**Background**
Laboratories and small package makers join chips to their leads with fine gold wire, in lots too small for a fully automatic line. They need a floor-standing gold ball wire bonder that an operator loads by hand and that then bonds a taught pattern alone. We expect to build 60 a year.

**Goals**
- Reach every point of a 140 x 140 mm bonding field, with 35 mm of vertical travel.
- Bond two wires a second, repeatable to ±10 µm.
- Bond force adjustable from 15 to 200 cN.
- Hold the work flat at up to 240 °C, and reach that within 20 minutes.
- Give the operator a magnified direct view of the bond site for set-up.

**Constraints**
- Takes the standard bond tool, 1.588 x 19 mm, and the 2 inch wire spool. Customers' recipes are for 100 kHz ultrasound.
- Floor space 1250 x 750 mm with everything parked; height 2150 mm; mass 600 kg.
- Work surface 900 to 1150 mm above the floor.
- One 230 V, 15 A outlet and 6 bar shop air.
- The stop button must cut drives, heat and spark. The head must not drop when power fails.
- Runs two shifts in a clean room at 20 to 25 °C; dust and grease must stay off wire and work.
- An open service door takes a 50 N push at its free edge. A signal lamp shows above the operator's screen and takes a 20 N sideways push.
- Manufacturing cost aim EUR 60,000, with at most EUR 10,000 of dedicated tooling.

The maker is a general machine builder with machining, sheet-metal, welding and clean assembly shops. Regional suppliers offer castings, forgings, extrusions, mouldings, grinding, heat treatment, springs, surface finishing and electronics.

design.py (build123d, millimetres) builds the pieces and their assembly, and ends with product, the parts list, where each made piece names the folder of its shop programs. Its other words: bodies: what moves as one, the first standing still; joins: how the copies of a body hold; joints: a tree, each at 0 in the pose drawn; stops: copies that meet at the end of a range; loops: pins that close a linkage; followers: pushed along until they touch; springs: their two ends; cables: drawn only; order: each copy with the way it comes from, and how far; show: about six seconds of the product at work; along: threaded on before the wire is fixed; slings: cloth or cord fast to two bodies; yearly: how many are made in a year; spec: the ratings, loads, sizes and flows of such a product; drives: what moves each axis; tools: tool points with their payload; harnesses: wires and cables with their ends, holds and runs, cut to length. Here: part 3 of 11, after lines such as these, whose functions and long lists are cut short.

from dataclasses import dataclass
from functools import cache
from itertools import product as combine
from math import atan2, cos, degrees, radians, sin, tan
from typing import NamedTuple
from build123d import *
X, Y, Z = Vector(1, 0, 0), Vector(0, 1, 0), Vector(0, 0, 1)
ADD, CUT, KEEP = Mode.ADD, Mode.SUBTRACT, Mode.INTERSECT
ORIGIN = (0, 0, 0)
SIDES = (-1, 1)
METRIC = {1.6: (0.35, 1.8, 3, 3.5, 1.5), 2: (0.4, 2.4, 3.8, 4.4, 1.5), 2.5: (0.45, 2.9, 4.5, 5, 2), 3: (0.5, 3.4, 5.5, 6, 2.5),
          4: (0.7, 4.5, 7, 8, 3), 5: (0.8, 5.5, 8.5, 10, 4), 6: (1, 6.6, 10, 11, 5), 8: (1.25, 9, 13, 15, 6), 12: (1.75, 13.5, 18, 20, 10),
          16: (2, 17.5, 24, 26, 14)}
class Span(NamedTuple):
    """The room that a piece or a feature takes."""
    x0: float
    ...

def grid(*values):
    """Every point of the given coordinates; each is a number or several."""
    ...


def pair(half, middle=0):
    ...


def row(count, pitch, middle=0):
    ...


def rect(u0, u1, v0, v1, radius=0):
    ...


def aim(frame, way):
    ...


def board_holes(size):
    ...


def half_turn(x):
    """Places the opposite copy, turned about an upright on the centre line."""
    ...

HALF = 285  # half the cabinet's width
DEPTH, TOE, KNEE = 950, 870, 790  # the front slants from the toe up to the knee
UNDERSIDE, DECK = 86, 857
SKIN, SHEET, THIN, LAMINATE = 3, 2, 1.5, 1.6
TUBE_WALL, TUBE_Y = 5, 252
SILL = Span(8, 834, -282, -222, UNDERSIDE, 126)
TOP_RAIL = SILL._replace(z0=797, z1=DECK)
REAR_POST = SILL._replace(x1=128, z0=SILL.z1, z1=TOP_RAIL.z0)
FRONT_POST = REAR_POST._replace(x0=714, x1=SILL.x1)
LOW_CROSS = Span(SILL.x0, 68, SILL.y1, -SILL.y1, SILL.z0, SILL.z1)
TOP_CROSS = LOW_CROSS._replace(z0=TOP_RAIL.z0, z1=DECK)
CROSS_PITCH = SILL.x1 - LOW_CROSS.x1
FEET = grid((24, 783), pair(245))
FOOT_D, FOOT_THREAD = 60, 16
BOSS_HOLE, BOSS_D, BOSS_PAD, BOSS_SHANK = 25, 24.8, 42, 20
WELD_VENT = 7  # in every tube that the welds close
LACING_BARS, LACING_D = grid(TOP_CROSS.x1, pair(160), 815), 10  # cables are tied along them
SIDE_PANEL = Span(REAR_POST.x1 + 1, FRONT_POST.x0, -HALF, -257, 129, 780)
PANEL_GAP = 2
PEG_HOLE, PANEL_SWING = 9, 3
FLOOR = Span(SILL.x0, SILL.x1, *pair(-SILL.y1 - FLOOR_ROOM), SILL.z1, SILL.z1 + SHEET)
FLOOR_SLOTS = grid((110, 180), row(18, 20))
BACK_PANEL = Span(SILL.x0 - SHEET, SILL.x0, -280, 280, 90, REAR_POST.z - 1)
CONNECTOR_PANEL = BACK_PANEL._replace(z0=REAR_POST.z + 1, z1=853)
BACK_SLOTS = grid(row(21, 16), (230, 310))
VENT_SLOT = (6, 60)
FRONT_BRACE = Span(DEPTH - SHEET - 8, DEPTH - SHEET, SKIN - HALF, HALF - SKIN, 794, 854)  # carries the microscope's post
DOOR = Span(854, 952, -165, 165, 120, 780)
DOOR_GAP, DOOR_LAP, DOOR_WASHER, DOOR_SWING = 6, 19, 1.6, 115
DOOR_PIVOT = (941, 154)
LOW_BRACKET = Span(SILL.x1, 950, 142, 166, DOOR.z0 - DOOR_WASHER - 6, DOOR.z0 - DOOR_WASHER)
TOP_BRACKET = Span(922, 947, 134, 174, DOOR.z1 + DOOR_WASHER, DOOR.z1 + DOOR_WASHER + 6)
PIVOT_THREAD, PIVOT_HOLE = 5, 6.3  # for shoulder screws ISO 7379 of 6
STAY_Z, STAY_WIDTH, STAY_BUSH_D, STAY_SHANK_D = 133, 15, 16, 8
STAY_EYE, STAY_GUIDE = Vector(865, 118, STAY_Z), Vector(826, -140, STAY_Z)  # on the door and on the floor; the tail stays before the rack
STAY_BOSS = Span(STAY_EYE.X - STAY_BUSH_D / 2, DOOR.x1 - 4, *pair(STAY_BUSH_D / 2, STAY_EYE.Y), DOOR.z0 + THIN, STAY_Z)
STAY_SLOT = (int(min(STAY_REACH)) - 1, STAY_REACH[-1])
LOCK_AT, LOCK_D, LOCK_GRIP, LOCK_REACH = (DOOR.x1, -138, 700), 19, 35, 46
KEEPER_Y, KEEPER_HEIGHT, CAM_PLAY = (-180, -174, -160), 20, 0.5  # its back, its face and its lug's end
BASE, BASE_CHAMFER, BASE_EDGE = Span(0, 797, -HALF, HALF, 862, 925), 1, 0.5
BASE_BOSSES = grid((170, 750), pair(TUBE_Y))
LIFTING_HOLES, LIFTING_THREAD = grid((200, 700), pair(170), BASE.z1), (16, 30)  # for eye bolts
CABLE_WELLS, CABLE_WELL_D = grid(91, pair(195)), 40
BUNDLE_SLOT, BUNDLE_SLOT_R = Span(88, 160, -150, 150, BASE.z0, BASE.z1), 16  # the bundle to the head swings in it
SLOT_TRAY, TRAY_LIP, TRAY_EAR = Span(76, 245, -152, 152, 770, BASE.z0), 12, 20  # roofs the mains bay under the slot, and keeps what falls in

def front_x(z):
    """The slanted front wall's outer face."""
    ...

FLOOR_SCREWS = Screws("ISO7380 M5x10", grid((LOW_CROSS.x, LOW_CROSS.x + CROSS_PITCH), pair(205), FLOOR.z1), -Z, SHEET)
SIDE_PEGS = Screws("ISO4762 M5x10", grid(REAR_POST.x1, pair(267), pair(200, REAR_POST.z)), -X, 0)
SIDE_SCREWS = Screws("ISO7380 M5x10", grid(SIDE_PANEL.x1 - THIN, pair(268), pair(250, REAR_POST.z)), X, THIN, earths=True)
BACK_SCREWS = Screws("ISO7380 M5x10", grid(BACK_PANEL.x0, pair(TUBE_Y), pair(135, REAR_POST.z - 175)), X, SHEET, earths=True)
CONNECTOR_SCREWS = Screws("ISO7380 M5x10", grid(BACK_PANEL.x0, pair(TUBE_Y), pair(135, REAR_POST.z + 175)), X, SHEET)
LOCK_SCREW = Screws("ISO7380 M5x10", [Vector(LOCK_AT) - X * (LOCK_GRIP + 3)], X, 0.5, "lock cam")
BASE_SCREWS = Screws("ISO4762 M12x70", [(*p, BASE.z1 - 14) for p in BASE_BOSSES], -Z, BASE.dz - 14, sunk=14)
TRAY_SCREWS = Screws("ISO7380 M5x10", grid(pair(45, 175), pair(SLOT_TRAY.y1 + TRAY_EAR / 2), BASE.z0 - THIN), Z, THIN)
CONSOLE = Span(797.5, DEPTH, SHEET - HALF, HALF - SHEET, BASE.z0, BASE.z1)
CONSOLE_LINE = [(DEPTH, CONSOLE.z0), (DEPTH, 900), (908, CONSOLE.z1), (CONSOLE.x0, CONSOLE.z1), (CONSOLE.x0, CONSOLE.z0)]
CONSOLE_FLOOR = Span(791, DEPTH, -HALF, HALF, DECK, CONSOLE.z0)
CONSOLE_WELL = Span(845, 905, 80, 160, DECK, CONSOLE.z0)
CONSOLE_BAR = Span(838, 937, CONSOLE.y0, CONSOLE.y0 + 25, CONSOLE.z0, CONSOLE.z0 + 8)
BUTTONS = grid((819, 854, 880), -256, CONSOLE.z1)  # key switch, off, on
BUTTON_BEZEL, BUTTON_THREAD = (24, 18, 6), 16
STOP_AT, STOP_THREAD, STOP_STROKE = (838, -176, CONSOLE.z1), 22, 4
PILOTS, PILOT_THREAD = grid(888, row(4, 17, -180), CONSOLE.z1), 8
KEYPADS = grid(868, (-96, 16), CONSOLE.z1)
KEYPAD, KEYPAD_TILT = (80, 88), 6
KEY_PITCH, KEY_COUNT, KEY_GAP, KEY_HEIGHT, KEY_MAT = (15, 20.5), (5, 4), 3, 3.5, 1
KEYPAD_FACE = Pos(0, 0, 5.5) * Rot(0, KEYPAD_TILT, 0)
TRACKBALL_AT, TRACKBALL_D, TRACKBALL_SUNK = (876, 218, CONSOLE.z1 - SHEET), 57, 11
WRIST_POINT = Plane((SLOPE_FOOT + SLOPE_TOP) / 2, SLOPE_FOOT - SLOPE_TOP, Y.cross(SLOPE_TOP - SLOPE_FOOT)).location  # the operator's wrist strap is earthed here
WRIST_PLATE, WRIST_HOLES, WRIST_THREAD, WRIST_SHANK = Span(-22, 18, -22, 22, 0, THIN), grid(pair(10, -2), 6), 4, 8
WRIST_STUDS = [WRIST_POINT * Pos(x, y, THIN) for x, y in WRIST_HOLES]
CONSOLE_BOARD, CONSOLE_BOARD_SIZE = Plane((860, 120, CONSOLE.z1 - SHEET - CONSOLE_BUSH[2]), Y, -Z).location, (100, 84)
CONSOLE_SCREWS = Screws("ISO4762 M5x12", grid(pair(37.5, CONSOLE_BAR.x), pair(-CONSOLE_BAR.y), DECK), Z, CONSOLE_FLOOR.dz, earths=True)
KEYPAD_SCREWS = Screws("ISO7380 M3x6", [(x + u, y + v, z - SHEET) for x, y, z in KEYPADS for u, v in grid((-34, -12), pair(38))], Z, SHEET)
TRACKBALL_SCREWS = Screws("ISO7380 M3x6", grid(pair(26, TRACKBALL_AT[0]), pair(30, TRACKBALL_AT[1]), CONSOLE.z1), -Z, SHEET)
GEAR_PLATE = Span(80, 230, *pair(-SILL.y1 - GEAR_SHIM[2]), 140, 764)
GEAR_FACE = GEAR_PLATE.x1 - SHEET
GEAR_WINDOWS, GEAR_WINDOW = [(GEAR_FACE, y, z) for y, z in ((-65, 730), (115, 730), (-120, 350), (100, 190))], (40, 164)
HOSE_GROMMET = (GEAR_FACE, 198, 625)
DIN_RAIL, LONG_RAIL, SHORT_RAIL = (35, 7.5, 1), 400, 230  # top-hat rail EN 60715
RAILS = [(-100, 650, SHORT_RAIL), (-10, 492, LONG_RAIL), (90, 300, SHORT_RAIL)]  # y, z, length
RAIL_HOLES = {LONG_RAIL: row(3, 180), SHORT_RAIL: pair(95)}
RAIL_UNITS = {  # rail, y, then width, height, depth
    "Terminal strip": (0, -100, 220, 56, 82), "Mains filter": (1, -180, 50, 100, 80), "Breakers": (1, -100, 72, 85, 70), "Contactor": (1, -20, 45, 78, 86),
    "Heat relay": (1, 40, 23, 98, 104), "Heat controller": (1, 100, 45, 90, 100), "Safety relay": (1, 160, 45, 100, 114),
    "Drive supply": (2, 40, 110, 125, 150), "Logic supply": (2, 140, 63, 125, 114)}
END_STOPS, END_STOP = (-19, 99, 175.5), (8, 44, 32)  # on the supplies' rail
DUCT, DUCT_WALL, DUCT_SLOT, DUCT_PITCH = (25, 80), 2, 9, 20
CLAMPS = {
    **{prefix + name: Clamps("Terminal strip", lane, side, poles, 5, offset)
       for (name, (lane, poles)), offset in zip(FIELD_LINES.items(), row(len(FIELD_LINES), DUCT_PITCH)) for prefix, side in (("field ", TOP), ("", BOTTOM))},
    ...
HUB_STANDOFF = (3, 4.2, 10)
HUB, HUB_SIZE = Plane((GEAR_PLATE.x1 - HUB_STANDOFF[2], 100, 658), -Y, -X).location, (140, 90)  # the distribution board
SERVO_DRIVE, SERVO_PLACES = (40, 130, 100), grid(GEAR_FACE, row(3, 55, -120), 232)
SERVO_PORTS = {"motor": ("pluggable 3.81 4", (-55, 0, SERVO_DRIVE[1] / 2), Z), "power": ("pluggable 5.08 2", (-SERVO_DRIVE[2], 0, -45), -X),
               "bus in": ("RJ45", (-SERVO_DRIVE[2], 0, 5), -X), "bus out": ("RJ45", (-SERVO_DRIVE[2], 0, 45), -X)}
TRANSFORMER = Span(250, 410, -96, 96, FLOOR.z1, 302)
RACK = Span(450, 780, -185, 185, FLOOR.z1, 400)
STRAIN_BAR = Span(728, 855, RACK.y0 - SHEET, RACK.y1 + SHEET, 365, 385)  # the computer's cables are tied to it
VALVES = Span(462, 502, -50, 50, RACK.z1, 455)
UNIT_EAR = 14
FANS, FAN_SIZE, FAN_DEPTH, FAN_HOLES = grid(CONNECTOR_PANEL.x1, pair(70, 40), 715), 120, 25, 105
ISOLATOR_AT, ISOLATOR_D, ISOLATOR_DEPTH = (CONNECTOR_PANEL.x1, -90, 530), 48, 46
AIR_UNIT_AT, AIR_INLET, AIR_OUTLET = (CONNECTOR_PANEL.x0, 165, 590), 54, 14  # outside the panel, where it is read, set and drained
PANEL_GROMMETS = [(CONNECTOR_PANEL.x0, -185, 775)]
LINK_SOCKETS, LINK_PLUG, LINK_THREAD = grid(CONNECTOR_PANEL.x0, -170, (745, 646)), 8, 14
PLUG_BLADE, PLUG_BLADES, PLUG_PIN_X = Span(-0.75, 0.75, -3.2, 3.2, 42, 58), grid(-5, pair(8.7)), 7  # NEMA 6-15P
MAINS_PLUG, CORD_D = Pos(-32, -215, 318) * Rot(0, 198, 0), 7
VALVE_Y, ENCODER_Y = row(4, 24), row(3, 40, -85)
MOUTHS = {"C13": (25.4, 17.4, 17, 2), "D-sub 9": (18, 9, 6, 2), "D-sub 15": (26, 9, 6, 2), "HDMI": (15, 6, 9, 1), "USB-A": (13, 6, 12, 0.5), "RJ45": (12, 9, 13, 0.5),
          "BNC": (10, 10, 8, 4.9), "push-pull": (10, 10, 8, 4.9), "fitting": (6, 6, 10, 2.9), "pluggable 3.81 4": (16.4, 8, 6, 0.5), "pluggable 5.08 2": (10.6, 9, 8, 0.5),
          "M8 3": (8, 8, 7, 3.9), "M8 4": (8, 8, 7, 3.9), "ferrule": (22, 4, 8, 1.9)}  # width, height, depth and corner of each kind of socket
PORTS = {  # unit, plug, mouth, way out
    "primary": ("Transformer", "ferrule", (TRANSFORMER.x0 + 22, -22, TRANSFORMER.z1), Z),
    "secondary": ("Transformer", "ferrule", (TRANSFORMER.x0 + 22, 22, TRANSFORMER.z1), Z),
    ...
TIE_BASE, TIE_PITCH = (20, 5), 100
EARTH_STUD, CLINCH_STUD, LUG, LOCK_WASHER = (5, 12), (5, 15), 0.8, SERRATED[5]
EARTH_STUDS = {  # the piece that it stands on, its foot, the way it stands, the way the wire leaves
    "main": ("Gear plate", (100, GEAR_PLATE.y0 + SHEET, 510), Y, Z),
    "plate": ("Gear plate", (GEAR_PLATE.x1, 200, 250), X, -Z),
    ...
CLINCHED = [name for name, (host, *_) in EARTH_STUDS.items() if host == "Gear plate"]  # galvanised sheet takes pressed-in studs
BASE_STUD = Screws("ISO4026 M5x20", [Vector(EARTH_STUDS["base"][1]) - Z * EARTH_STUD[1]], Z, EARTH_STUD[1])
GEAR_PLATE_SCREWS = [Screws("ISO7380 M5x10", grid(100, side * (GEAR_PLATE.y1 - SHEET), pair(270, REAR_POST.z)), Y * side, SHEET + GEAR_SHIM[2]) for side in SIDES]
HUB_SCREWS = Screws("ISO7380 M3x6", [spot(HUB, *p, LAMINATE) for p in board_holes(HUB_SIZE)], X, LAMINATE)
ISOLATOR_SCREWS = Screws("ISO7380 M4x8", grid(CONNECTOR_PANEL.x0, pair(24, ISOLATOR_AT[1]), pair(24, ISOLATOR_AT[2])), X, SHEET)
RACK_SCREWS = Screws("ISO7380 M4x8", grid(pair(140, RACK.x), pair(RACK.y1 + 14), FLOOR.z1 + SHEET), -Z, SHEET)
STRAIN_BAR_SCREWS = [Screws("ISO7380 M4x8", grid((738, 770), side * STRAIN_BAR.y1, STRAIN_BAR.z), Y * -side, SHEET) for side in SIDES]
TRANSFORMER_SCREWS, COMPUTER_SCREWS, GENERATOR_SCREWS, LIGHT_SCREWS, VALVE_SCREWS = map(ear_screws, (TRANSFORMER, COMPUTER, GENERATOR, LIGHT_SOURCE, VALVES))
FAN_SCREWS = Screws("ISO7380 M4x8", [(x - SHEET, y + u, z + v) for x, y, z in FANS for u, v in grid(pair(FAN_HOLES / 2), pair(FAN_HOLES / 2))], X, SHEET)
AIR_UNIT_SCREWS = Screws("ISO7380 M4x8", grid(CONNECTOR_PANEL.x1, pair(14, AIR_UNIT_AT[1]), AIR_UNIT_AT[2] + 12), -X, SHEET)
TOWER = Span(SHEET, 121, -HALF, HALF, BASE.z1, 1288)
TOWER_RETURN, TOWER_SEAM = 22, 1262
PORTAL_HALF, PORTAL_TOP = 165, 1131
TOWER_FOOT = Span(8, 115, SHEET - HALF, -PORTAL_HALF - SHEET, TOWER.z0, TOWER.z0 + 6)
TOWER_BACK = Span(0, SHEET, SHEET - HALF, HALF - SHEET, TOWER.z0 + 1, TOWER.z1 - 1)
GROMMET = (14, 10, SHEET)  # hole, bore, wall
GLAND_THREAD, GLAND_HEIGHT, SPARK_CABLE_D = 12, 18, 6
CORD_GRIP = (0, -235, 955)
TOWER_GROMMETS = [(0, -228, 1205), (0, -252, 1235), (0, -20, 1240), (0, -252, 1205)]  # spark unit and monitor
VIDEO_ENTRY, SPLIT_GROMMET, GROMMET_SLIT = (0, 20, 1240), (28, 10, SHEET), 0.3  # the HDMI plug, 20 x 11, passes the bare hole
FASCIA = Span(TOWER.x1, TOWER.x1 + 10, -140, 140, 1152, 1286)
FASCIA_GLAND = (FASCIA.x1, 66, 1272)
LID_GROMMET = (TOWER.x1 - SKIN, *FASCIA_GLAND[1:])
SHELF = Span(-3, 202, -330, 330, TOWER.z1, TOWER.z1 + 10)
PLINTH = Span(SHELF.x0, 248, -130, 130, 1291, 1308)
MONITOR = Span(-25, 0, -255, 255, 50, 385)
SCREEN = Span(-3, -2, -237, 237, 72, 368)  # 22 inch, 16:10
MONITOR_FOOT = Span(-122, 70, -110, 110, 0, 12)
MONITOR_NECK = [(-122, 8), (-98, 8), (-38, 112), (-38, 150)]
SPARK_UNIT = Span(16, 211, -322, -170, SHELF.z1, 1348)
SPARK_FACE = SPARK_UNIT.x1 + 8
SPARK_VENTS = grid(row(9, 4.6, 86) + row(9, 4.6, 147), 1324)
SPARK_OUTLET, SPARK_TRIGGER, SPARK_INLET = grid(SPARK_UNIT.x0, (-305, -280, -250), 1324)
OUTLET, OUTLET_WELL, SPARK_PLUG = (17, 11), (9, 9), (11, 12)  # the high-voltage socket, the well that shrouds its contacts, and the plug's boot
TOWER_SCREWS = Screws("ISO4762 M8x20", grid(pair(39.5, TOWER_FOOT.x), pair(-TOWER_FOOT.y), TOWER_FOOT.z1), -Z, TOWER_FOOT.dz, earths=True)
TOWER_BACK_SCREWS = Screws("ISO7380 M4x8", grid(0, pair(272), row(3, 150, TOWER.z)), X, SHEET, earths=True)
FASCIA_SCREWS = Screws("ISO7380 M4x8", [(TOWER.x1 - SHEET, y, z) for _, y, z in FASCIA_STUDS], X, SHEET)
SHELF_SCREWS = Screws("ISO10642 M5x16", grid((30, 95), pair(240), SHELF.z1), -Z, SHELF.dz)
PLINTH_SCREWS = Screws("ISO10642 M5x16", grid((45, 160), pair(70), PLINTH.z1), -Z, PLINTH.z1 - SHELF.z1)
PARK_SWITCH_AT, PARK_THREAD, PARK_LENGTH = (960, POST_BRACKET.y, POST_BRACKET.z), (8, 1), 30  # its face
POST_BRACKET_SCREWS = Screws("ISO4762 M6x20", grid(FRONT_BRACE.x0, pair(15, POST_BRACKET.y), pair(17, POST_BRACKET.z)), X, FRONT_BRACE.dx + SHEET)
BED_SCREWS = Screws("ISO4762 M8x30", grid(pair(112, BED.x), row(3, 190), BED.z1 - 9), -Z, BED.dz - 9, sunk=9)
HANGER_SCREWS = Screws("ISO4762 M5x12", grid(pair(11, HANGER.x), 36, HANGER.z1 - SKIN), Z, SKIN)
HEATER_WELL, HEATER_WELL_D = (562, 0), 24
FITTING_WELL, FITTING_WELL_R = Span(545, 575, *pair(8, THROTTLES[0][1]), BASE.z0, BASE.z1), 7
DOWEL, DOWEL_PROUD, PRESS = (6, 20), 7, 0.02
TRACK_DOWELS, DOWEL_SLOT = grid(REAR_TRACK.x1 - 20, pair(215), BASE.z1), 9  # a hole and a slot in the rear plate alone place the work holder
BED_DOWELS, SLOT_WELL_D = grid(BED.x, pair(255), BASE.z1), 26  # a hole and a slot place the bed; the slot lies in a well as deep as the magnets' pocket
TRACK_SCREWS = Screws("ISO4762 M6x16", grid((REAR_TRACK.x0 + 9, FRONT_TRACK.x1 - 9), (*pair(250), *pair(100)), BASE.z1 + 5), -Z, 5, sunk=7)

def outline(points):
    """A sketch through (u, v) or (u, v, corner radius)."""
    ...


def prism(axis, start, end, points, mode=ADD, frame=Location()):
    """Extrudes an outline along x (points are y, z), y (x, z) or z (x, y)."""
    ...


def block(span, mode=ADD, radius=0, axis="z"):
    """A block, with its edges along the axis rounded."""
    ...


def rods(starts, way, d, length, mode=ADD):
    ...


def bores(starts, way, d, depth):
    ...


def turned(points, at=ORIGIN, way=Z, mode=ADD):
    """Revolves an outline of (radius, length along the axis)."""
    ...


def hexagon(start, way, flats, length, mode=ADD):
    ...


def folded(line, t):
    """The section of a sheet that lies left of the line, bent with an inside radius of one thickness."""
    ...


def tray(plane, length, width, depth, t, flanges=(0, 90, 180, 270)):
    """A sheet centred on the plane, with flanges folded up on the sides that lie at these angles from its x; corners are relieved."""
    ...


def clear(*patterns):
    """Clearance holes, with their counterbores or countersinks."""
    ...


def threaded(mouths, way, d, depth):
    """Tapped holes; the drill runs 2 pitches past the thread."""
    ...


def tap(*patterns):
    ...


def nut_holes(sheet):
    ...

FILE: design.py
@cache
def make_grommet(hole, bore, wall):
    """Its inner lip is pushed through the hole, and catches behind the wall."""
    lip, barb = hole / 2 + 2.5, hole / 2 + 0.7
    with BuildPart() as part:
        turned([(bore / 2, -wall - 2), (hole / 2 - 0.3, -wall - 2), (barb, -wall), (hole / 2, -wall), (hole / 2, 0), (lip, 0), (lip - 1, 2), (bore / 2, 2)])
    return part.part


def make_split_grommet():
    """It is opened at its slit, and put round a lead that has its plugs on."""
    hole = SPLIT_GROMMET[0]
    with BuildPart() as part:
        add(make_grommet(*SPLIT_GROMMET))
        block(Span(0, hole, *pair(GROMMET_SLIT / 2), *pair(hole)), CUT)
    return part.part


@cache
def make_elbow(stud=4, reach=8, leg=18):
    """Push-in elbow with an M5 stud along -z; the hose leaves along x."""
    with BuildPart() as part:
        rods([ORIGIN], -Z, 5, stud)
        hexagon(ORIGIN, Z, 7, 3)
        rods([ORIGIN], Z, 6.5, reach)
        block(Span(-4, 5, -4, 4, reach - 4, reach + 4), radius=1.5)
        rods([(5, 0, reach)], X, 9, leg - 5)
        bores([(0, 0, -stud)], Z, 2.5, stud + reach + 1)
        bores([(0, 0, reach)], X, 2, leg)
    return part.part


def make_throttle_elbow(reach=8):
    """Its needle screw and lock nut stand on the stud's axis."""
    top = reach + 4
    with BuildPart() as part:
        add(make_elbow(reach=reach))
        hexagon((0, 0, top), Z, 7, 2.5)
        turned([(0, top), (1.5, top), (1.5, top + 6), (3.5, top + 6), (3.5, top + 10, 0.5), (0, top + 10)])
    return part.part


# ---------------------------------------------------------------- Cabinet and base plate

def tube(span, axis):
    block(span, radius=2 * TUBE_WALL, axis=axis)
    room = [v if "xyz"[k // 2] == axis else v + TUBE_WALL * (-1) ** k for k, v in enumerate(span)]
    block(Span(*room), CUT, TUBE_WALL, axis)


def slots(plane, places, width, length, depth, angle=0):
    """Round-ended vent slots."""
    with BuildSketch(plane) as sketch:
        with Locations(*places):
            SlotOverall(length, width, rotation=angle)
    extrude(sketch.sketch, depth, mode=CUT)


def make_sill():
    with BuildPart() as part:
        tube(SILL, "x")
        bores([(*p, SILL.z0) for p in FEET], Z, BOSS_HOLE, SILL.dz)
    return part.part


def make_top_rail():
    with BuildPart() as part:
        tube(TOP_RAIL, "x")
        bores([(*p, DECK) for p in BASE_BOSSES], -Z, BOSS_HOLE, TUBE_WALL)
    return part.part


def make_rear_post():
    with BuildPart() as part:
        tube(REAR_POST, "z")
        bores([(REAR_POST.x, REAR_POST.y1, REAR_POST.z)], -Y, WELD_VENT, TUBE_WALL)
        tap(SIDE_PEGS, BACK_SCREWS, CONNECTOR_SCREWS, GEAR_PLATE_SCREWS[0])
    return part.part


def make_front_post():
    with BuildPart() as part:
        tube(FRONT_POST, "z")
        bores([(FRONT_POST.x, FRONT_POST.y1, FRONT_POST.z)], -Y, WELD_VENT, TUBE_WALL)
        tap(SIDE_SCREWS)
    return part.part


def make_low_cross_tube():
    with BuildPart() as part:
        tube(LOW_CROSS, "y")
        bores([(LOW_CROSS.x, 0, LOW_CROSS.z0)], Z, WELD_VENT, TUBE_WALL)
        tap(FLOOR_SCREWS)
    return part.part


def make_top_cross_tube():
    with BuildPart() as part:
        tube(TOP_CROSS, "y")
        bores([(TOP_CROSS.x, 0, TOP_CROSS.z0)], Z, WELD_VENT, TUBE_WALL)
    return part.part


def make_lacing_bar():
    with BuildPart() as part:
        rods([ORIGIN], Z, LACING_D, CROSS_PITCH - TOP_CROSS.dx)
    return part.part


def make_foot_boss():
    r, lead_in = BOSS_D / 2, 1
    with BuildPart() as part:
        turned([(FOOT_THREAD / 2, 0), (r, 0), (r, SILL.dz - lead_in), (r - lead_in, SILL.dz), (FOOT_THREAD / 2, SILL.dz)])
    return part.part


def make_base_boss():
    """Its flange is the pad that the base plate stands on."""
    bore, r, pad, lead_in = BASE_SCREWS.d / 2, BOSS_D / 2, BASE.z0 - DECK, 1
    with BuildPart() as part:
        turned([(bore, -BOSS_SHANK), (r - lead_in, -BOSS_SHANK), (r, lead_in - BOSS_SHANK), (r, 0), (BOSS_PAD / 2, 0), (BOSS_PAD / 2, pad), (bore, pad)])
    return part.part


def make_foot_pad():
    with BuildPart() as part:
        turned([(0, 0), (FOOT_D / 2, 0, 2), (FOOT_D / 2, 12, 7), (14, 26, 3), (0, 26)])
    return part.part


def make_foot_stem():
    with BuildPart() as part:
        rods([(0, 0, 26)], Z, FOOT_THREAD, 98)
        hexagon((0, 0, 29), Z, 19, 11)
    return part.part


def make_side_wall():
    p = SIDE_PANEL
    with BuildPart() as part:
        prism("y", -HALF, SKIN - HALF, [(0, UNDERSIDE, 3), (TOE, UNDERSIDE, 5), (DEPTH, KNEE), (DEPTH, DECK), (0, DECK)])
        prism("y", -HALF, SKIN - HALF, rect(p.x0 - PANEL_GAP, p.x1 + PANEL_GAP, p.z0 - PANEL_GAP, p.z1 + PANEL_GAP, 2), CUT)
    return part.part


def make_front_wall():
    with BuildPart() as part:
        prism("y", SKIN - HALF, HALF - SKIN, folded([(SILL.x1, UNDERSIDE), (TOE, UNDERSIDE), (DEPTH, KNEE), (DEPTH, DECK)], SHEET))
        block(Span(DOOR.x0, DOOR.x1, *pair(DOOR.y1 + DOOR_GAP), LOW_BRACKET.z0, TOP_BRACKET.z0 + 0.4), CUT)
        bores([(DEPTH, *PARK_SWITCH_AT[1:])], -X, METRIC[PARK_THREAD[0]][1], POST_BRACKET_SCREWS.grip)
        clear(POST_BRACKET_SCREWS)
    return part.part

def make_low_door_bracket():
    with BuildPart() as part:
        block(LOW_BRACKET, radius=3)
        bores([(*DOOR_PIVOT, LOW_BRACKET.z0)], Z, PIVOT_THREAD, LOW_BRACKET.dz)
    return part.part


def make_top_door_bracket():
    with BuildPart() as part:
        block(TOP_BRACKET, radius=2)
        bores([(*DOOR_PIVOT, TOP_BRACKET.z0)], Z, PIVOT_THREAD, TOP_BRACKET.dz)
    return part.part


def make_lock_keeper():
    """The door shuts against its lug, and the lock's cam turns behind it."""
    (low, high), (root, face, lug), back = pair(KEEPER_HEIGHT / 2, LOCK_AT[2]), KEEPER_Y, LOCK_AT[0] - LOCK_GRIP + CAM_PLAY
    with BuildPart() as part:
        for end, behind_wall in ((face, SHEET), (lug, DOOR_LAP)):
            prism("y", root, end, [(back, low), (front_x(low) - behind_wall, low), (front_x(high) - behind_wall, high), (back, high)])
    return part.part


def make_front_door():
    """Its face is upright; its flanges follow the slanted wall."""
    with BuildPart() as part:
        tray(Plane((DOOR.x1, 0, DOOR.z), Y, -X), DOOR.dy, DOOR.dz, DOOR.dx, THIN)
        prism("y", DOOR.y0, DOOR.y1, [(DOOR.x0 - 1, DOOR.z0), *[(front_x(z) - DOOR_LAP, z) for z in (DOOR.z0, DOOR.z1)], (DOOR.x0 - 1, DOOR.z1)], CUT)
        bores([(*DOOR_PIVOT, DOOR.z0)], Z, PIVOT_HOLE, DOOR.dz)
        bores([LOCK_AT], -X, LOCK_D + 0.2, THIN)
    return part.part


def make_door_stay():
    """The end of its slot stops the open door."""
    (near, far), r = STAY_SLOT, STAY_WIDTH / 2
    with BuildPart() as part:
        with BuildSketch():
            with Locations((far / 2, 0)):
                SlotCenterToCenter(far, 2 * r)
        extrude(amount=SKIN)
        bores([ORIGIN], Z, PIVOT_HOLE, SKIN)
        slots(Plane.XY, [((near + far) / 2, 0)], PIVOT_HOLE, far - near + 6, SKIN)
    return part.part


def make_stay_boss():
    """It leads the stay's pull across the thin flange into the door's face."""
    with BuildPart() as part:
        block(STAY_BOSS, radius=3)
        bores([STAY_EYE], -Z, PIVOT_THREAD, STAY_BOSS.dz)
    return part.part


def make_stay_spacer():
    r, flange, height = PIVOT_THREAD / 2, STAY_BUSH_D / 2 - 0.5, STAY_Z - FLOOR.z1
    with BuildPart() as part:
        turned([(r, -SHEET), (STAY_SHANK_D / 2, -SHEET), (STAY_SHANK_D / 2, 0), (flange, 0), (flange, height), (r, height)])
    return part.part


def make_shoulder_screw():
    with BuildPart() as part:
        turned([(0, -6), (2.5, -6), (2.5, 0), (3, 0), (3, 4), (5, 4), (5, 8.5), (0, 8.5)])
        hexagon((0, 0, 8.5), -Z, 3, 2.5, CUT)
    return part.part


def make_lock_body():
    with BuildPart() as part:
        turned([(5, -LOCK_GRIP), (LOCK_D / 2, -LOCK_GRIP), (LOCK_D / 2, 0), (12, 0), (11, 2.5), (7, 2.5), (7, 0), (5, 0)])
    return part.part


def make_lock_barrel():
    with BuildPart() as part:
        turned([(0, -LOCK_GRIP), (4.95, -LOCK_GRIP), (4.95, 0.05), (6.9, 0.05), (6.9, 2.5), (0, 2.5)])
        block(Span(-3.5, 3.5, -3.5, 3.5, -LOCK_GRIP - 2.5, -LOCK_GRIP))
        block(Span(-4, 4, -0.8, 0.8, -4, 2.5), CUT)
        bores([(0, 0, -LOCK_GRIP - 3)], Z, LOCK_SCREW.d, LOCK_SCREW.length + 2)
    return part.part


def make_lock_cam():
    with BuildPart() as part:
        block(Span(-9, 9, -LOCK_REACH, 9, -LOCK_GRIP - 3, -LOCK_GRIP), radius=6)
        block(Span(-3.5, 3.5, -3.5, 3.5, -LOCK_GRIP - 3, -LOCK_GRIP), CUT)
    return part.part


def make_side_panel():
    """It hooks over two screw heads in the rear post, and is screwed to the front post through the door. Both flanges are alike, so that it fits either side."""
    p = SIDE_PANEL
    with BuildPart() as part:
        tray(Plane((p.x, p.y0, p.z), X, Y), p.dx, p.dz, p.dy, THIN)
        for s, d in ((SIDE_PEGS, PEG_HOLE), (SIDE_SCREWS, METRIC[SIDE_SCREWS.d][1])):
            bores([(p.x0, seat.Y, seat.Z) for seat in s.seats], X, d, p.dx)
    return part.part


def make_cabinet_floor():
    with BuildPart() as part:
        block(FLOOR, radius=3)
        slots(Plane.XY.offset(FLOOR.z0), FLOOR_SLOTS, *VENT_SLOT, SHEET)
        bores([STAY_GUIDE], -Z, STAY_SHANK_D, STAY_Z - FLOOR.z0)
        clear(FLOOR_SCREWS)
        nut_holes("Cabinet floor")
    return part.part


def make_back_panel():
    with BuildPart() as part:
        block(BACK_PANEL, radius=3, axis="x")
        slots(Plane.YZ.offset(BACK_PANEL.x0), BACK_SLOTS, *VENT_SLOT, SHEET, 90)
        clear(BACK_SCREWS)
    return part.part


def make_connector_panel():
    with BuildPart() as part:
        block(CONNECTOR_PANEL, radius=3, axis="x")
        slots(Plane.YZ.offset(CONNECTOR_PANEL.x0), [(y, z + dz) for _, y, z in FANS for dz in row(11, 9)], VENT_SLOT[0], 90, SHEET)
        bores([ISOLATOR_AT], -X, ISOLATOR_D + 1, SHEET)
        bores([AIR_UNIT_AT], X, 14, SHEET)
        bores(PANEL_GROMMETS, X, GROMMET[0], SHEET)
        bores(LINK_SOCKETS, X, LINK_THREAD + 0.3, SHEET)
        clear(CONNECTOR_SCREWS, FAN_SCREWS, AIR_UNIT_SCREWS, ISOLATOR_SCREWS)
    return part.part


def make_base_plate():
    with BuildPart() as part:
        block(BASE)
        chamfer(part.faces().filter_by(Axis.Z).edges(), BASE_EDGE)
        with BuildSketch(Plane((BASE.x, BASE.y, BASE.z0))) as plan:
            Rectangle(BASE.dx, BASE.dy)
            chamfer(plan.vertices(), BASE_CHAMFER)
        extrude(amount=BASE.dz, mode=KEEP)
        bores([(*p, BASE.z0) for p in CABLE_WELLS], Z, CABLE_WELL_D, BASE.dz)
        block(BUNDLE_SLOT, CUT, BUNDLE_SLOT_R)
        bores([(*HEATER_WELL, BASE.z0)], Z, HEATER_WELL_D, BASE.dz)
        block(FITTING_WELL, CUT, FITTING_WELL_R)
        threaded(LIFTING_HOLES, -Z, *LIFTING_THREAD)
        bores(TRACK_DOWELS + BED_DOWELS, -Z, DOWEL[0] - PRESS, DOWEL[1] - DOWEL_PROUD)
        clear(BASE_SCREWS)
        tap(TOWER_SCREWS, BED_SCREWS, TRACK_SCREWS, HANGER_SCREWS, TRAY_SCREWS, BASE_STUD)
    return part.part


def make_slot_tray():
    """The bundle leaves over its front lip, beyond the gear plate."""
    t = SLOT_TRAY
    with BuildPart() as part:
        tray(Plane((t.x, t.y, t.z0)), t.dx, t.dy, t.dz - 4 * THIN, THIN)
        block(Span(t.x1 - THIN, t.x1, t.y0, t.y1, t.z0 + TRAY_LIP, t.z1), CUT)
        block(Span(t.x0, t.x0 + THIN, *pair(t.y1 - THIN - 0.2), t.z, t.z1 - 0.5))
        for place in (Location(), half_turn(t.x)):
            prism("x", *pair(t.dx / 2 - THIN - 0.2, t.x), folded([(t.y1 + TRAY_EAR, t.z1), (t.y1 - THIN, t.z1), (t.y1 - THIN, t.z)], THIN), frame=place)
        clear(TRAY_SCREWS)
    return part.part


# ---------------------------------------------------------------- Console

def make_front_brace():
    with BuildPart() as part:
        block(FRONT_BRACE)
        bores([(DEPTH, *PARK_SWITCH_AT[1:])], -X, METRIC[PARK_THREAD[0]][1], POST_BRACKET_SCREWS.grip)
        clear(POST_BRACKET_SCREWS)
    return part.part


def make_console_floor():
    with BuildPart() as part:
        block(CONSOLE_FLOOR, radius=1)
        block(CONSOLE_WELL, CUT, 10)
        clear(CONSOLE_SCREWS)
    return part.part


def make_console_hood():
    with BuildPart() as part:
        prism("y", CONSOLE.y0, CONSOLE.y1, folded(CONSOLE_LINE, SHEET))
        bores(BUTTONS, -Z, BUTTON_THREAD + 0.2, SHEET)
        bores([STOP_AT], -Z, STOP_THREAD + 0.3, SHEET)
        bores(PILOTS, -Z, PILOT_THREAD + 0.2, SHEET)
        bores(KEYPADS, -Z, 30, SHEET)
        bores([TRACKBALL_AT], Z, TRACKBALL_D - 3, SHEET)
        bores([stud.position for stud in WRIST_STUDS], aim(WRIST_POINT, -Z), METRIC[WRIST_THREAD][1], WRIST_SHANK)
        clear(KEYPAD_SCREWS, TRACKBALL_SCREWS)
    return part.part


def make_console_end():
    with BuildPart() as part:
        prism("y", -HALF, CONSOLE.y0, folded(CONSOLE_LINE, SHEET)[:len(CONSOLE_LINE)])
    return part.part


def make_console_bar():
    with BuildPart() as part:
        block(CONSOLE_BAR)
        tap(CONSOLE_SCREWS)
    return part.part


def make_wrist_plate():
    with BuildPart() as part:
        block(WRIST_PLATE, radius=2)
        bores(WRIST_HOLES, Z, METRIC[WRIST_THREAD][1], THIN)
    return part.part


def make_wrist_stud():
    r = WRIST_THREAD / 2
    with BuildPart() as part:
        turned([(0, -WRIST_SHANK), (r, -WRIST_SHANK), (r, 0), (6, 0), (6, 0.6), (4.5, 0.8), (5, 3.2, 1), (3, 3.2), (3, 1.5), (0, 1.5)])
    return part.part


def bare_board(size):
    with BuildPart() as part:
        block(Span(*pair(size[0] / 2), *pair(size[1] / 2), 0, LAMINATE), radius=2)
        bores(board_holes(size), Z, 3.2, LAMINATE)
    return part.part


def make_console_board():
    """Scans both keypads for the computer, lights the pilot lamps, and passes the switches' circuits on to the cabinet."""
    return bare_board(CONSOLE_BOARD_SIZE)


def make_button_body():
    length, width, height = BUTTON_BEZEL
    with BuildPart() as part:
        block(Span(*pair(length / 2), *pair(width / 2), 0, height), radius=1.5)
        chamfer(part.edges().group_by(Axis.Z)[-1], 1)
        rods([ORIGIN], -Z, BUTTON_THREAD, 14)
        rods([ORIGIN], -Z, 14, 36)
    return part.part


def make_button_cap():
    length, width, height = BUTTON_BEZEL
    with BuildPart() as part:
        block(Span(*pair(length / 2 - 2.5), *pair(width / 2 - 2), height, height + 3.5), radius=1.5)
        fillet(part.edges().group_by(Axis.Z)[-1], 1)
    return part.part


def make_key_barrel():
    with BuildPart() as part:
        rods([(0, 0, BUTTON_BEZEL[2])], Z, 12, 5)
        block(Span(-0.7, 0.7, -4, 4, BUTTON_BEZEL[2] + 1, BUTTON_BEZEL[2] + 5), CUT)
    return part.part


def make_stop_body():
    with BuildPart() as part:
        turned([(0, -44), (10, -44), (10, -16), (STOP_THREAD / 2, -16), (STOP_THREAD / 2, 1), (14.5, 1), (13.5, 15, 1), (8, 15), (8, 4), (0, 4)])
    return part.part


def make_stop_mushroom():
    low = 4 + STOP_STROKE
    with BuildPart() as part:
        turned([(0, low), (7.95, low), (7.95, low + 11), (13, low + 11), (18, low + 15, 2), (10, low + 20, 14), (0, low + 20)])
    return part.part


def make_pilot_body():
    with BuildPart() as part:
        turned([(0, -20), (PILOT_THREAD / 2, -20), (PILOT_THREAD / 2, 0), (5.5, 0), (5.5, 5), (0, 5)])
    return part.part


def make_pilot_lens():
    with BuildPart() as part:
        turned([(0, 5), (4.5, 5), (4.5, 11, 3), (0, 11)])
    return part.part


def key_field(more):
    return rect(*[edge for pitch, count in zip(KEY_PITCH, KEY_COUNT) for edge in pair(pitch * count / 2 + more)], 1.5)


def make_keypad_frame():
    back, front = pair(KEYPAD[0] / 2)
    height = lambda x: KEYPAD_FACE.position.Z - x * tan(radians(KEYPAD_TILT))
    with BuildPart() as part:
        prism("y", *pair(KEYPAD[1] / 2), [(back, 0), (front, 0), (front, height(front)), (back, height(back))])
        bores([seat - Vector(KEYPADS[0]) for seat in KEYPAD_SCREWS.seats[:4]], Z, KEYPAD_SCREWS.d, KEYPAD_SCREWS.length + 1)
    return part.part


def key_faces():
    with BuildSketch() as sketch:
        with GridLocations(*KEY_PITCH, *KEY_COUNT):
            Rectangle(*[pitch - KEY_GAP for pitch in KEY_PITCH])
    return sketch.sketch


def make_keypad_keys():
    with BuildPart() as part:
        prism("z", 0, KEY_MAT, key_field(0))
        extrude(key_faces(), KEY_HEIGHT, taper=15)
    return part.part


def make_keypad_bezel():
    with BuildPart() as part:
        prism("z", 0, 2 * KEY_MAT, key_field(1.5))
        prism("z", 0, KEY_MAT, key_field(0), CUT)
        extrude(key_faces(), KEY_HEIGHT, mode=CUT)
    return part.part


def make_trackball_case():
    with BuildPart() as part:
        block(Span(-31, 31, -36, 36, -44, 0), radius=4)
        with Locations((0, 0, -TRACKBALL_SUNK)):
            Sphere(TRACKBALL_D / 2, mode=CUT)
        bores([seat - Vector(TRACKBALL_AT) for seat in TRACKBALL_SCREWS.seats], -Z, 3, 8)
    return part.part


def make_trackball():
    with BuildPart() as part:
        Sphere(TRACKBALL_D / 2 - 0.05)
    return part.part


# ---------------------------------------------------------------- Electrics and air in the cabinet

def make_gear_plate():
    p = GEAR_PLATE
    with BuildPart() as part:
        prism("z", p.z0, p.z1, folded([(p.x0, p.y0), (p.x1, p.y0), (p.x1, p.y1), (p.x0, p.y1)], SHEET))
        slots(Plane.YZ.offset(GEAR_FACE), [p[1:] for p in GEAR_WINDOWS], *GEAR_WINDOW, SHEET)
        bores([HOSE_GROMMET], X, GROMMET[0], SHEET)
        for _, foot, way, _ in map(EARTH_STUDS.get, CLINCHED):
            bores([foot], -way, EARTH_STUD[0], SHEET)
        bores(HUB_SCREWS.mouths, X, *HUB_STANDOFF[1:])
        clear(*GEAR_PLATE_SCREWS)
        nut_holes("Gear plate")
    return part.part


def make_rack_bridge():
    r, foot = RACK, 25
    with BuildPart() as part:
        prism("x", r.x0, r.x1, folded([(r.y1 + foot, r.z0 + SHEET), (r.y1, r.z0 + SHEET), (r.y1, r.z1), (r.y0, r.z1), (r.y0, r.z0 + SHEET), (r.y0 - foot, r.z0 + SHEET)], SHEET))
        clear(RACK_SCREWS)
        nut_holes("Rack bridge")
    return part.part


def make_strain_bar():
    b = STRAIN_BAR
    with BuildPart() as part:
        prism("z", b.z0, b.z1, folded([(b.x0, b.y0), (b.x1, b.y0), (b.x1, b.y1), (b.x0, b.y1)], SHEET))
        clear(*STRAIN_BAR_SCREWS)
    return part.part


def make_window_trim():
    width, length = GEAR_WINDOW
    with BuildPart() as part:
        for more, start, height, mode in ((0, -SHEET - 1, SHEET + 1, ADD), (6, 0, 1.5, ADD), (-3, -SHEET - 1, SHEET + 2.5, CUT)):
            with BuildSketch(Plane.XY.offset(start)):
                SlotOverall(length + more, width + more)
            extrude(amount=height, mode=mode)
    return part.part


def make_din_rail(length):
    width, height, t = DIN_RAIL
    web = width / 2 - 4
    half = [(0, web), (t - height, web), (t - height, width / 2), (-height, width / 2), (-height, web - t), (-t, web - t)]
    with BuildPart() as part:
        prism("y", *pair(length / 2), half + [(x, -z) for x, z in half[::-1]])
        bores(grid(0, RAIL_HOLES[length], 0), -X, 4.5, t)
    return part.part


def make_duct(length, holes, open_ends=0):
    """Slotted wiring duct; where others join it, the fingers of one wall are broken out."""
    r, top = DUCT[0] / 2, DUCT[1] - DUCT_WALL
    half = [(r, 0), (r, top - 6), (r - 0.7, top - 5), (r - 0.7, top - 2), (r, top - 2), (r, top), (r - DUCT_WALL, top), (r - DUCT_WALL, DUCT_WALL)]
    with BuildPart() as part:
        prism("x", *pair(length / 2), half + [(-y, z) for y, z in half[::-1]])
        with Locations(*grid(row(length // DUCT_PITCH, DUCT_PITCH), 0, top)):
            Box(DUCT_SLOT, DUCT[0], 2 * (top - 12), mode=CUT)
        for side in SIDES if open_ends else ():
            block(Span(*pair(open_ends, side * length / 2), -r, 0, 12, top), CUT)
        bores(grid(holes, 0, 0), Z, 4.5, DUCT_WALL)
    return part.part


def make_duct_cover(length):
    r, top = DUCT[0] / 2, DUCT[1] - DUCT_WALL
    half = [(r + 1.2, DUCT[1]), (r + 1.2, top - 5), (r, top - 5), (r - 0.6, top - 2), (r, top - 2), (r, top)]
    with BuildPart() as part:
        prism("x", *pair(length / 2), half + [(-y, z) for y, z in half[::-1]])
    return part.part


def rail_case(width, height, depth, step=14):
    """A case that clips over the rail's lips; it steps back at the wire clamps."""
    lip, face = DIN_RAIL[0] / 2, -DIN_RAIL[1]
    hook = [(face, lip), (face + DIN_RAIL[2], lip), (face + DIN_RAIL[2], lip - 0.7), (face + 4, lip)]
    half = [*hook, (face + 4, height / 2), (face - depth + 18, height / 2), (face - depth + 18, height / 2 - step), (face - depth, height / 2 - step)]
    prism("y", *pair(width / 2), half + [(x, -z) for x, z in half[::-1]])


def make_end_stop():
    with BuildPart() as part:
        rail_case(*END_STOP)
    return part.part


def rail_unit(name):
    """Switchgear with its wire clamps, in its place."""
    rail, y, width, height, depth = RAIL_UNITS[name]
    front = -DIN_RAIL[1] - depth
    with BuildPart() as part:
        rail_case(width, height, depth)
        for c in (c for c in CLAMPS.values() if c.unit == name):
            bores(grid(c.lane - GEAR_FACE, row(c.poles, c.pitch, c.offset), c.side * height / 2), Z * -c.side, 3.4, 8)
        if name == "Breakers":
            for pole in row(4, width / 4):
                prism("y", *pair(5, pole), [(front, -6), (front, 6), (front - 9, 12, 1), (front - 11, 8, 1)])
        elif name.endswith("supply"):
            slots(Plane.YZ.offset(front), grid(0, row(9, 8)), 3, width - 20, 2)
        else:
            block(Span(front, front + 1, *pair(width / 2 - 4), *pair(height / 2 - 20)), CUT)
    return Pos(GEAR_FACE, y, RAILS[rail][1]) * part.part


def make_distribution_board():
    """Fuses the 24 V branches, switches the valves and the signal lamp, and strings the stop circuit together."""
    return bare_board(HUB_SIZE)


def socket(plug, mouth, out):
    """The groove for the plug's shell, round the insert that carries the contacts."""
    width, height, depth, corner = MOUTHS[plug]
    frame = Plane(mouth, Y, out).location
    prism("z", -depth, 0, rect(*pair(width / 2), *pair(height / 2), corner), CUT, frame)
    if height > 8:
        prism("z", -depth, -1, rect(*pair(width / 2 - 2), *pair(height / 2 - 2), corner / 2), ADD, frame)


def make_servo_drive():
    width, height, depth = SERVO_DRIVE
    with BuildPart() as part:
        block(Span(-depth, 0, *pair(width / 2), *pair(height / 2)), radius=2)
        block(Span(-SHEET, 0, *pair(width / 2 - 4), *pair(height / 2 + UNIT_EAR)))
        with Locations(*grid(row(8, 10, -depth / 2), width / 2, 0)):
            Box(6, 14, height, mode=CUT)
        bores(grid(0, 0, pair((height + UNIT_EAR) / 2)), -X, 4.5, SHEET)
        for port in SERVO_PORTS.values():
            socket(*port)
    return part.part


def ears_and_sockets(name, case, fixing):
    block(case._replace(y0=case.y0 - UNIT_EAR, y1=case.y1 + UNIT_EAR, z1=case.z0 + SHEET))
    clear(fixing)
    for unit, *port in PORTS.values():
        if unit == name:
            socket(*port)


def make_cased_unit(name, case, fixing):
    """A bought unit that stands on two mounting ears, with air slots in its front."""
    with BuildPart() as part:
        block(case, radius=3)
        slots(Plane.YZ.offset(case.x1 - 2), grid(row(case.dy // 14 - 1, 14, case.y), case.z0 + case.dz / 4), 4, case.dz / 4, 2, 90)
        ears_and_sockets(name, case, fixing)
    return part.part


def make_transformer():
    """Core, windings and the covered terminal block."""
    t = TRANSFORMER
    with BuildPart() as part:
        block(Span(*pair(48, t.x), t.y0, t.y1, t.z0, t.z1 - 14))
        block(Span(t.x0 + 4, t.x1 - 4, -56, 56, t.z0 + 32, t.z1 - 44), radius=24)
        block(Span(t.x0 + 10, t.x - 48, -42, 42, t.z1 - 44, t.z1), radius=2)
        ears_and_sockets("Transformer", t, TRANSFORMER_SCREWS)
    return part.part


def make_valve_block():
    """Four valves on a manifold, each behind a regulator of its own; the last feeds the ejector that is built into it."""
    v = VALVES
    with BuildPart() as part:
        block(v._replace(z1=v.z0 + 26), radius=2)
        for y in VALVE_Y:
            block(Span(v.x0 + 2, v.x1 - 2, *pair(9, y), v.z0, v.z1 - 6), radius=1.5)
            turned([(0, 0), (5, 0), (5, 4), (8, 4), (8, 12, 1.5), (0, 12)], (v.x1, y, v.z0 + 14), X)
        rods(grid(v.x, VALVE_Y, v.z0), Z, 12, v.dz)
        ears_and_sockets("Valve block", v, VALVE_SCREWS)
    return part.part


def make_tie_base():
    """The cable runs along x; the tie passes under the bridge."""
    side, height = TIE_BASE
    with BuildPart() as part:
        block(Span(*pair(side / 2), *pair(side / 2), 0, 1.5), radius=2)
        block(Span(-5, 5, -3, 3, 0, height))
        block(Span(-2.8, 2.8, -3, 3, 1.5, height - 1.5), CUT)
    return part.part


def make_fan():
    with BuildPart() as part:
        block(Span(0, FAN_DEPTH, *pair(FAN_SIZE / 2), *pair(FAN_SIZE / 2)), radius=6, axis="x")
        bores([ORIGIN], X, FAN_SIZE - 5, FAN_DEPTH)
        rods([(2, 0, 0)], X, 44, FAN_DEPTH - 2)
        for angle in range(45, 360, 90):
            prism("x", FAN_DEPTH - 3, FAN_DEPTH, rect(20, FAN_SIZE / 2, -3, 3), frame=Rot(angle, 0, 0))
        for k in range(7):
            prism("z", 16, 54, [(4, -13), (5.5, -13), (20, 13), (18.5, 13)], frame=Rot(k * 360 / 7, 0, 0))
        bores(grid(0, pair(FAN_HOLES / 2), pair(FAN_HOLES / 2)), X, 4, FAN_DEPTH)
    return part.part


def make_isolator():
    """Its handle stands through the panel toward -x."""
    r = ISOLATOR_D / 2
    with BuildPart() as part:
        block(Span(0, 10, -31, 31, -31, 31), radius=5, axis="x")
        block(Span(0, ISOLATOR_DEPTH, -18, 18, -27, 27), radius=2, axis="x")
        turned([(0, 0), (r, 0), (r, 6), (r - 6, 12), (0, 12)], way=-X)
        block(Span(-26, -10, -4, 4, -19, 19), radius=3, axis="x")
        bores([mouth - Vector(ISOLATOR_AT) for mouth in ISOLATOR_SCREWS.mouths], X, ISOLATOR_SCREWS.d, 10)
    return part.part


def make_link_socket():
    """The stop circuit's loop to a production line is bridged between two of them."""
    with BuildPart() as part:
        turned([(0, -14), (LINK_THREAD / 2, -14), (LINK_THREAD / 2, 0), (8.5, 0), (8.5, 3), (5, 3), (4, LINK_PLUG), (0, LINK_PLUG)])
    return part.part


def make_gland():
    r = SPARK_CABLE_D / 2
    with BuildPart() as part:
        turned([(r, -8), (GLAND_THREAD / 2, -8), (GLAND_THREAD / 2, 12), (7, 12), (7, GLAND_HEIGHT, 3), (r, GLAND_HEIGHT)])
        for z, height in ((0, 3), (6, 7)):
            hexagon((0, 0, z), Z, 15, height)
        bores([ORIGIN], Z, SPARK_CABLE_D, GLAND_HEIGHT)
    return part.part


def make_cord_grip():
    """A strain relief bush that closes on the cord as it snaps into its hole."""
    r, hole = CORD_D / 2, GROMMET[0] / 2
    with BuildPart() as part:
        turned([(r, -10), (hole - 1, -10), (hole + 0.5, -SHEET), (hole, -SHEET), (hole, 0), (hole + 2, 0), (hole + 2, 3, 1), (r + 2, 3), (r, 0)])
    return part.part


def make_mains_plug():
    """Moulded onto the cord, which enters at the origin."""
    sections = ((0, 9, 9), (14, 12, 12), (22, 19, 24), (PLUG_BLADE.z0, 22, 31))
    with BuildPart() as part:
        loft([Pos(0, 0, z) * outline(rect(*pair(a / 2), *pair(b / 2), 0.4 * a)) for z, a, b in sections], ruled=True)
    return part.part


def make_air_unit():
    """Filter regulator with its outlet through the panel, toward +x, and its gauge toward +y."""
    middle = (-23, 0, 0)
    with BuildPart() as part:
        block(Span(-44, 0, -20, 20, -20, 20), radius=3)
        turned([(0, -105), (4, -105), (4, -95), (17, -95, 10), (17, 20), (14, 20), (14, 55, 3), (0, 55)], middle)
        turned([(0, 20), (5, 20), (5, 25), (19, 25), (19, 40), (17, 40), (17, 39), (0, 39)], middle, Y)
        rods([(-AIR_INLET, 0, 0)], X, 12, AIR_INLET + AIR_OUTLET)
        bores([(-AIR_INLET, 0, 0), (AIR_OUTLET - 12, 0, 0)], X, 6, 12)
        bores([seat - Vector(AIR_UNIT_AT) for seat in AIR_UNIT_SCREWS.seats], -X, 4, 10)
    return part.part

# ---------------------------------------------------------------- Tower, shelf, monitor, spark unit, signal lamp

def make_tower_shell():
    t = TOWER
    line = [(t.x0, t.y0 + TOWER_RETURN), (t.x0, t.y0), (t.x1, t.y0), (t.x1, t.y1), (t.x0, t.y1), (t.x0, t.y1 - TOWER_RETURN)]
    with BuildPart() as part:
        prism("z", t.z0, t.z1, folded(line, SHEET))
        block(Span(t.x, t.x1, *pair(PORTAL_HALF), t.z0, PORTAL_TOP), CUT)
        block(t._replace(x0=t.x1 - 2 * SHEET, z0=TOWER_SEAM), CUT)
        clear(FASCIA_SCREWS)
        nut_holes("Tower shell")
    return part.part


def make_tower_liner():
    line = [(-PORTAL_HALF, TOWER.z0), (-PORTAL_HALF, PORTAL_TOP), (PORTAL_HALF, PORTAL_TOP), (PORTAL_HALF, TOWER.z0)]
    with BuildPart() as part:
        prism("x", TOWER.x0, TOWER.x1 - SHEET, folded(line, SHEET))
    return part.part


def make_tower_lid():
    t = TOWER
    with BuildPart() as part:
        prism("y", t.y0 + SHEET, t.y1 - SHEET, folded([(t.x1, TOWER_SEAM + 1), (t.x1, t.z1), (TOWER_FOOT.x0, t.z1)], SKIN))
        bores([LID_GROMMET], X, GROMMET[0], SKIN)
        nut_holes("Tower lid")
    return part.part


def make_tower_foot():
    with BuildPart() as part:
        block(TOWER_FOOT, radius=2)
        bores([(*CABLE_WELLS[0], TOWER_FOOT.z0)], Z, CABLE_WELL_D, TOWER_FOOT.dz)
        clear(TOWER_SCREWS)
    return part.part


def make_tower_back():
    with BuildPart() as part:
        block(TOWER_BACK, radius=3, axis="x")
        bores([CORD_GRIP, *TOWER_GROMMETS], X, GROMMET[0], SHEET)
        bores([VIDEO_ENTRY], X, SPLIT_GROMMET[0], SHEET)
        clear(TOWER_BACK_SCREWS)
        nut_holes("Tower back")
    return part.part


def make_fascia():
    with BuildPart() as part:
        tray(Plane((FASCIA.x1, 0, FASCIA.z), Y, -X), FASCIA.dy, FASCIA.dz, FASCIA.dx, THIN)
        bores([FASCIA_GLAND], -X, GLAND_THREAD + 0.2, THIN)
    return part.part


def make_shelf():
    with BuildPart() as part:
        block(SHELF, radius=6)
        clear(SHELF_SCREWS)
        tap(PLINTH_SCREWS)
    return part.part


def make_monitor_plinth():
    p = PLINTH
    with BuildPart() as part:
        prism("z", p.z0, p.z1, [(p.x0, p.y0, 3), (p.x1, p.y0, 20), (p.x1, p.y1, 20), (p.x0, p.y1, 3)])
        block(p._replace(x1=SHELF.x1 + 0.5, z1=SHELF.z1), CUT)
        clear(PLINTH_SCREWS)
    return part.part


def make_monitor_case():
    m = MONITOR
    with BuildPart() as part:
        block(m, radius=8, axis="x")
        fillet(part.edges().group_by(Axis.X)[0], 5)
        backs = [(m.x0, rect(m.y0 + 10, m.y1 - 10, m.z0 + 80, m.z1 - 12, 12)), (m.x0 - 16, rect(m.y0 + 22, m.y1 - 22, m.z0 + 84, m.z1 - 50, 12))]
        loft([Plane.YZ.offset(x) * outline(points) for x, points in backs])
        block(SCREEN._replace(x1=m.x1), CUT)
        prism("y", -32, 32, MONITOR_NECK)
        block(MONITOR_FOOT, radius=60)
    return part.part


def make_monitor_screen():
    with BuildPart() as part:
        block(SCREEN)
    return part.part


def make_spark_case():
    s = SPARK_UNIT
    with BuildPart() as part:
        block(s, radius=3, axis="x")
        for y in (s.y0 + 4, s.y1):
            slots(Plane.XZ.offset(-y), SPARK_VENTS, 2.4, 21, 4, 90)
        rods(grid((s.x0 + 13, s.x1 - 7), s.y0 - 1, s.z0 + 11), Y, 5, s.dy + 2)
        socket("M8 4", SPARK_TRIGGER, -X)
    return part.part


def make_spark_panel():
    with BuildPart() as part:
        block(SPARK_UNIT._replace(x0=SPARK_UNIT.x1, x1=SPARK_FACE), radius=3, axis="x")
    return part.part


def make_spark_knob():
    with BuildPart() as part:
        turned([(0, 0), (12, 0), (12, 8), (9, 10), (8, 26, 1.5), (0, 26)])
    return part.part


def make_spark_socket():
    with BuildPart() as part:
        turned([(0, 0), (8, 0), (8, 3), (5, 3), (5, 8), (7, 8), (7, 18), (0, 18)])
    return part.part


def make_spark_outlet():
    with BuildPart() as part:
        turned([(0, 0), (OUTLET[0] / 2, 0), (OUTLET[0] / 2, OUTLET[1], 1.5), (0, OUTLET[1])])
        bores([(0, 0, OUTLET[1])], -Z, *OUTLET_WELL)
    return part.part


def make_spark_lead_plug():
    """Its insulating sleeve screws into the outlet's well."""
    (d, length), nose, reach = SPARK_PLUG, OUTLET_WELL[0] / 2, OUTLET_WELL[1] - 1
    with BuildPart() as part:
        turned([(0, -reach), (nose, -reach), (nose, 0), (d / 2, 0), (d / 2, length / 2), (d / 2 - 1.5, length), (0, length)])
    return part.part


def make_spark_inlet():
    with BuildPart() as part:
        block(Span(-14, 14, -12, 12, 0, 40), radius=3)
        rods([ORIGIN], Z, 12, 50)
    return part.part
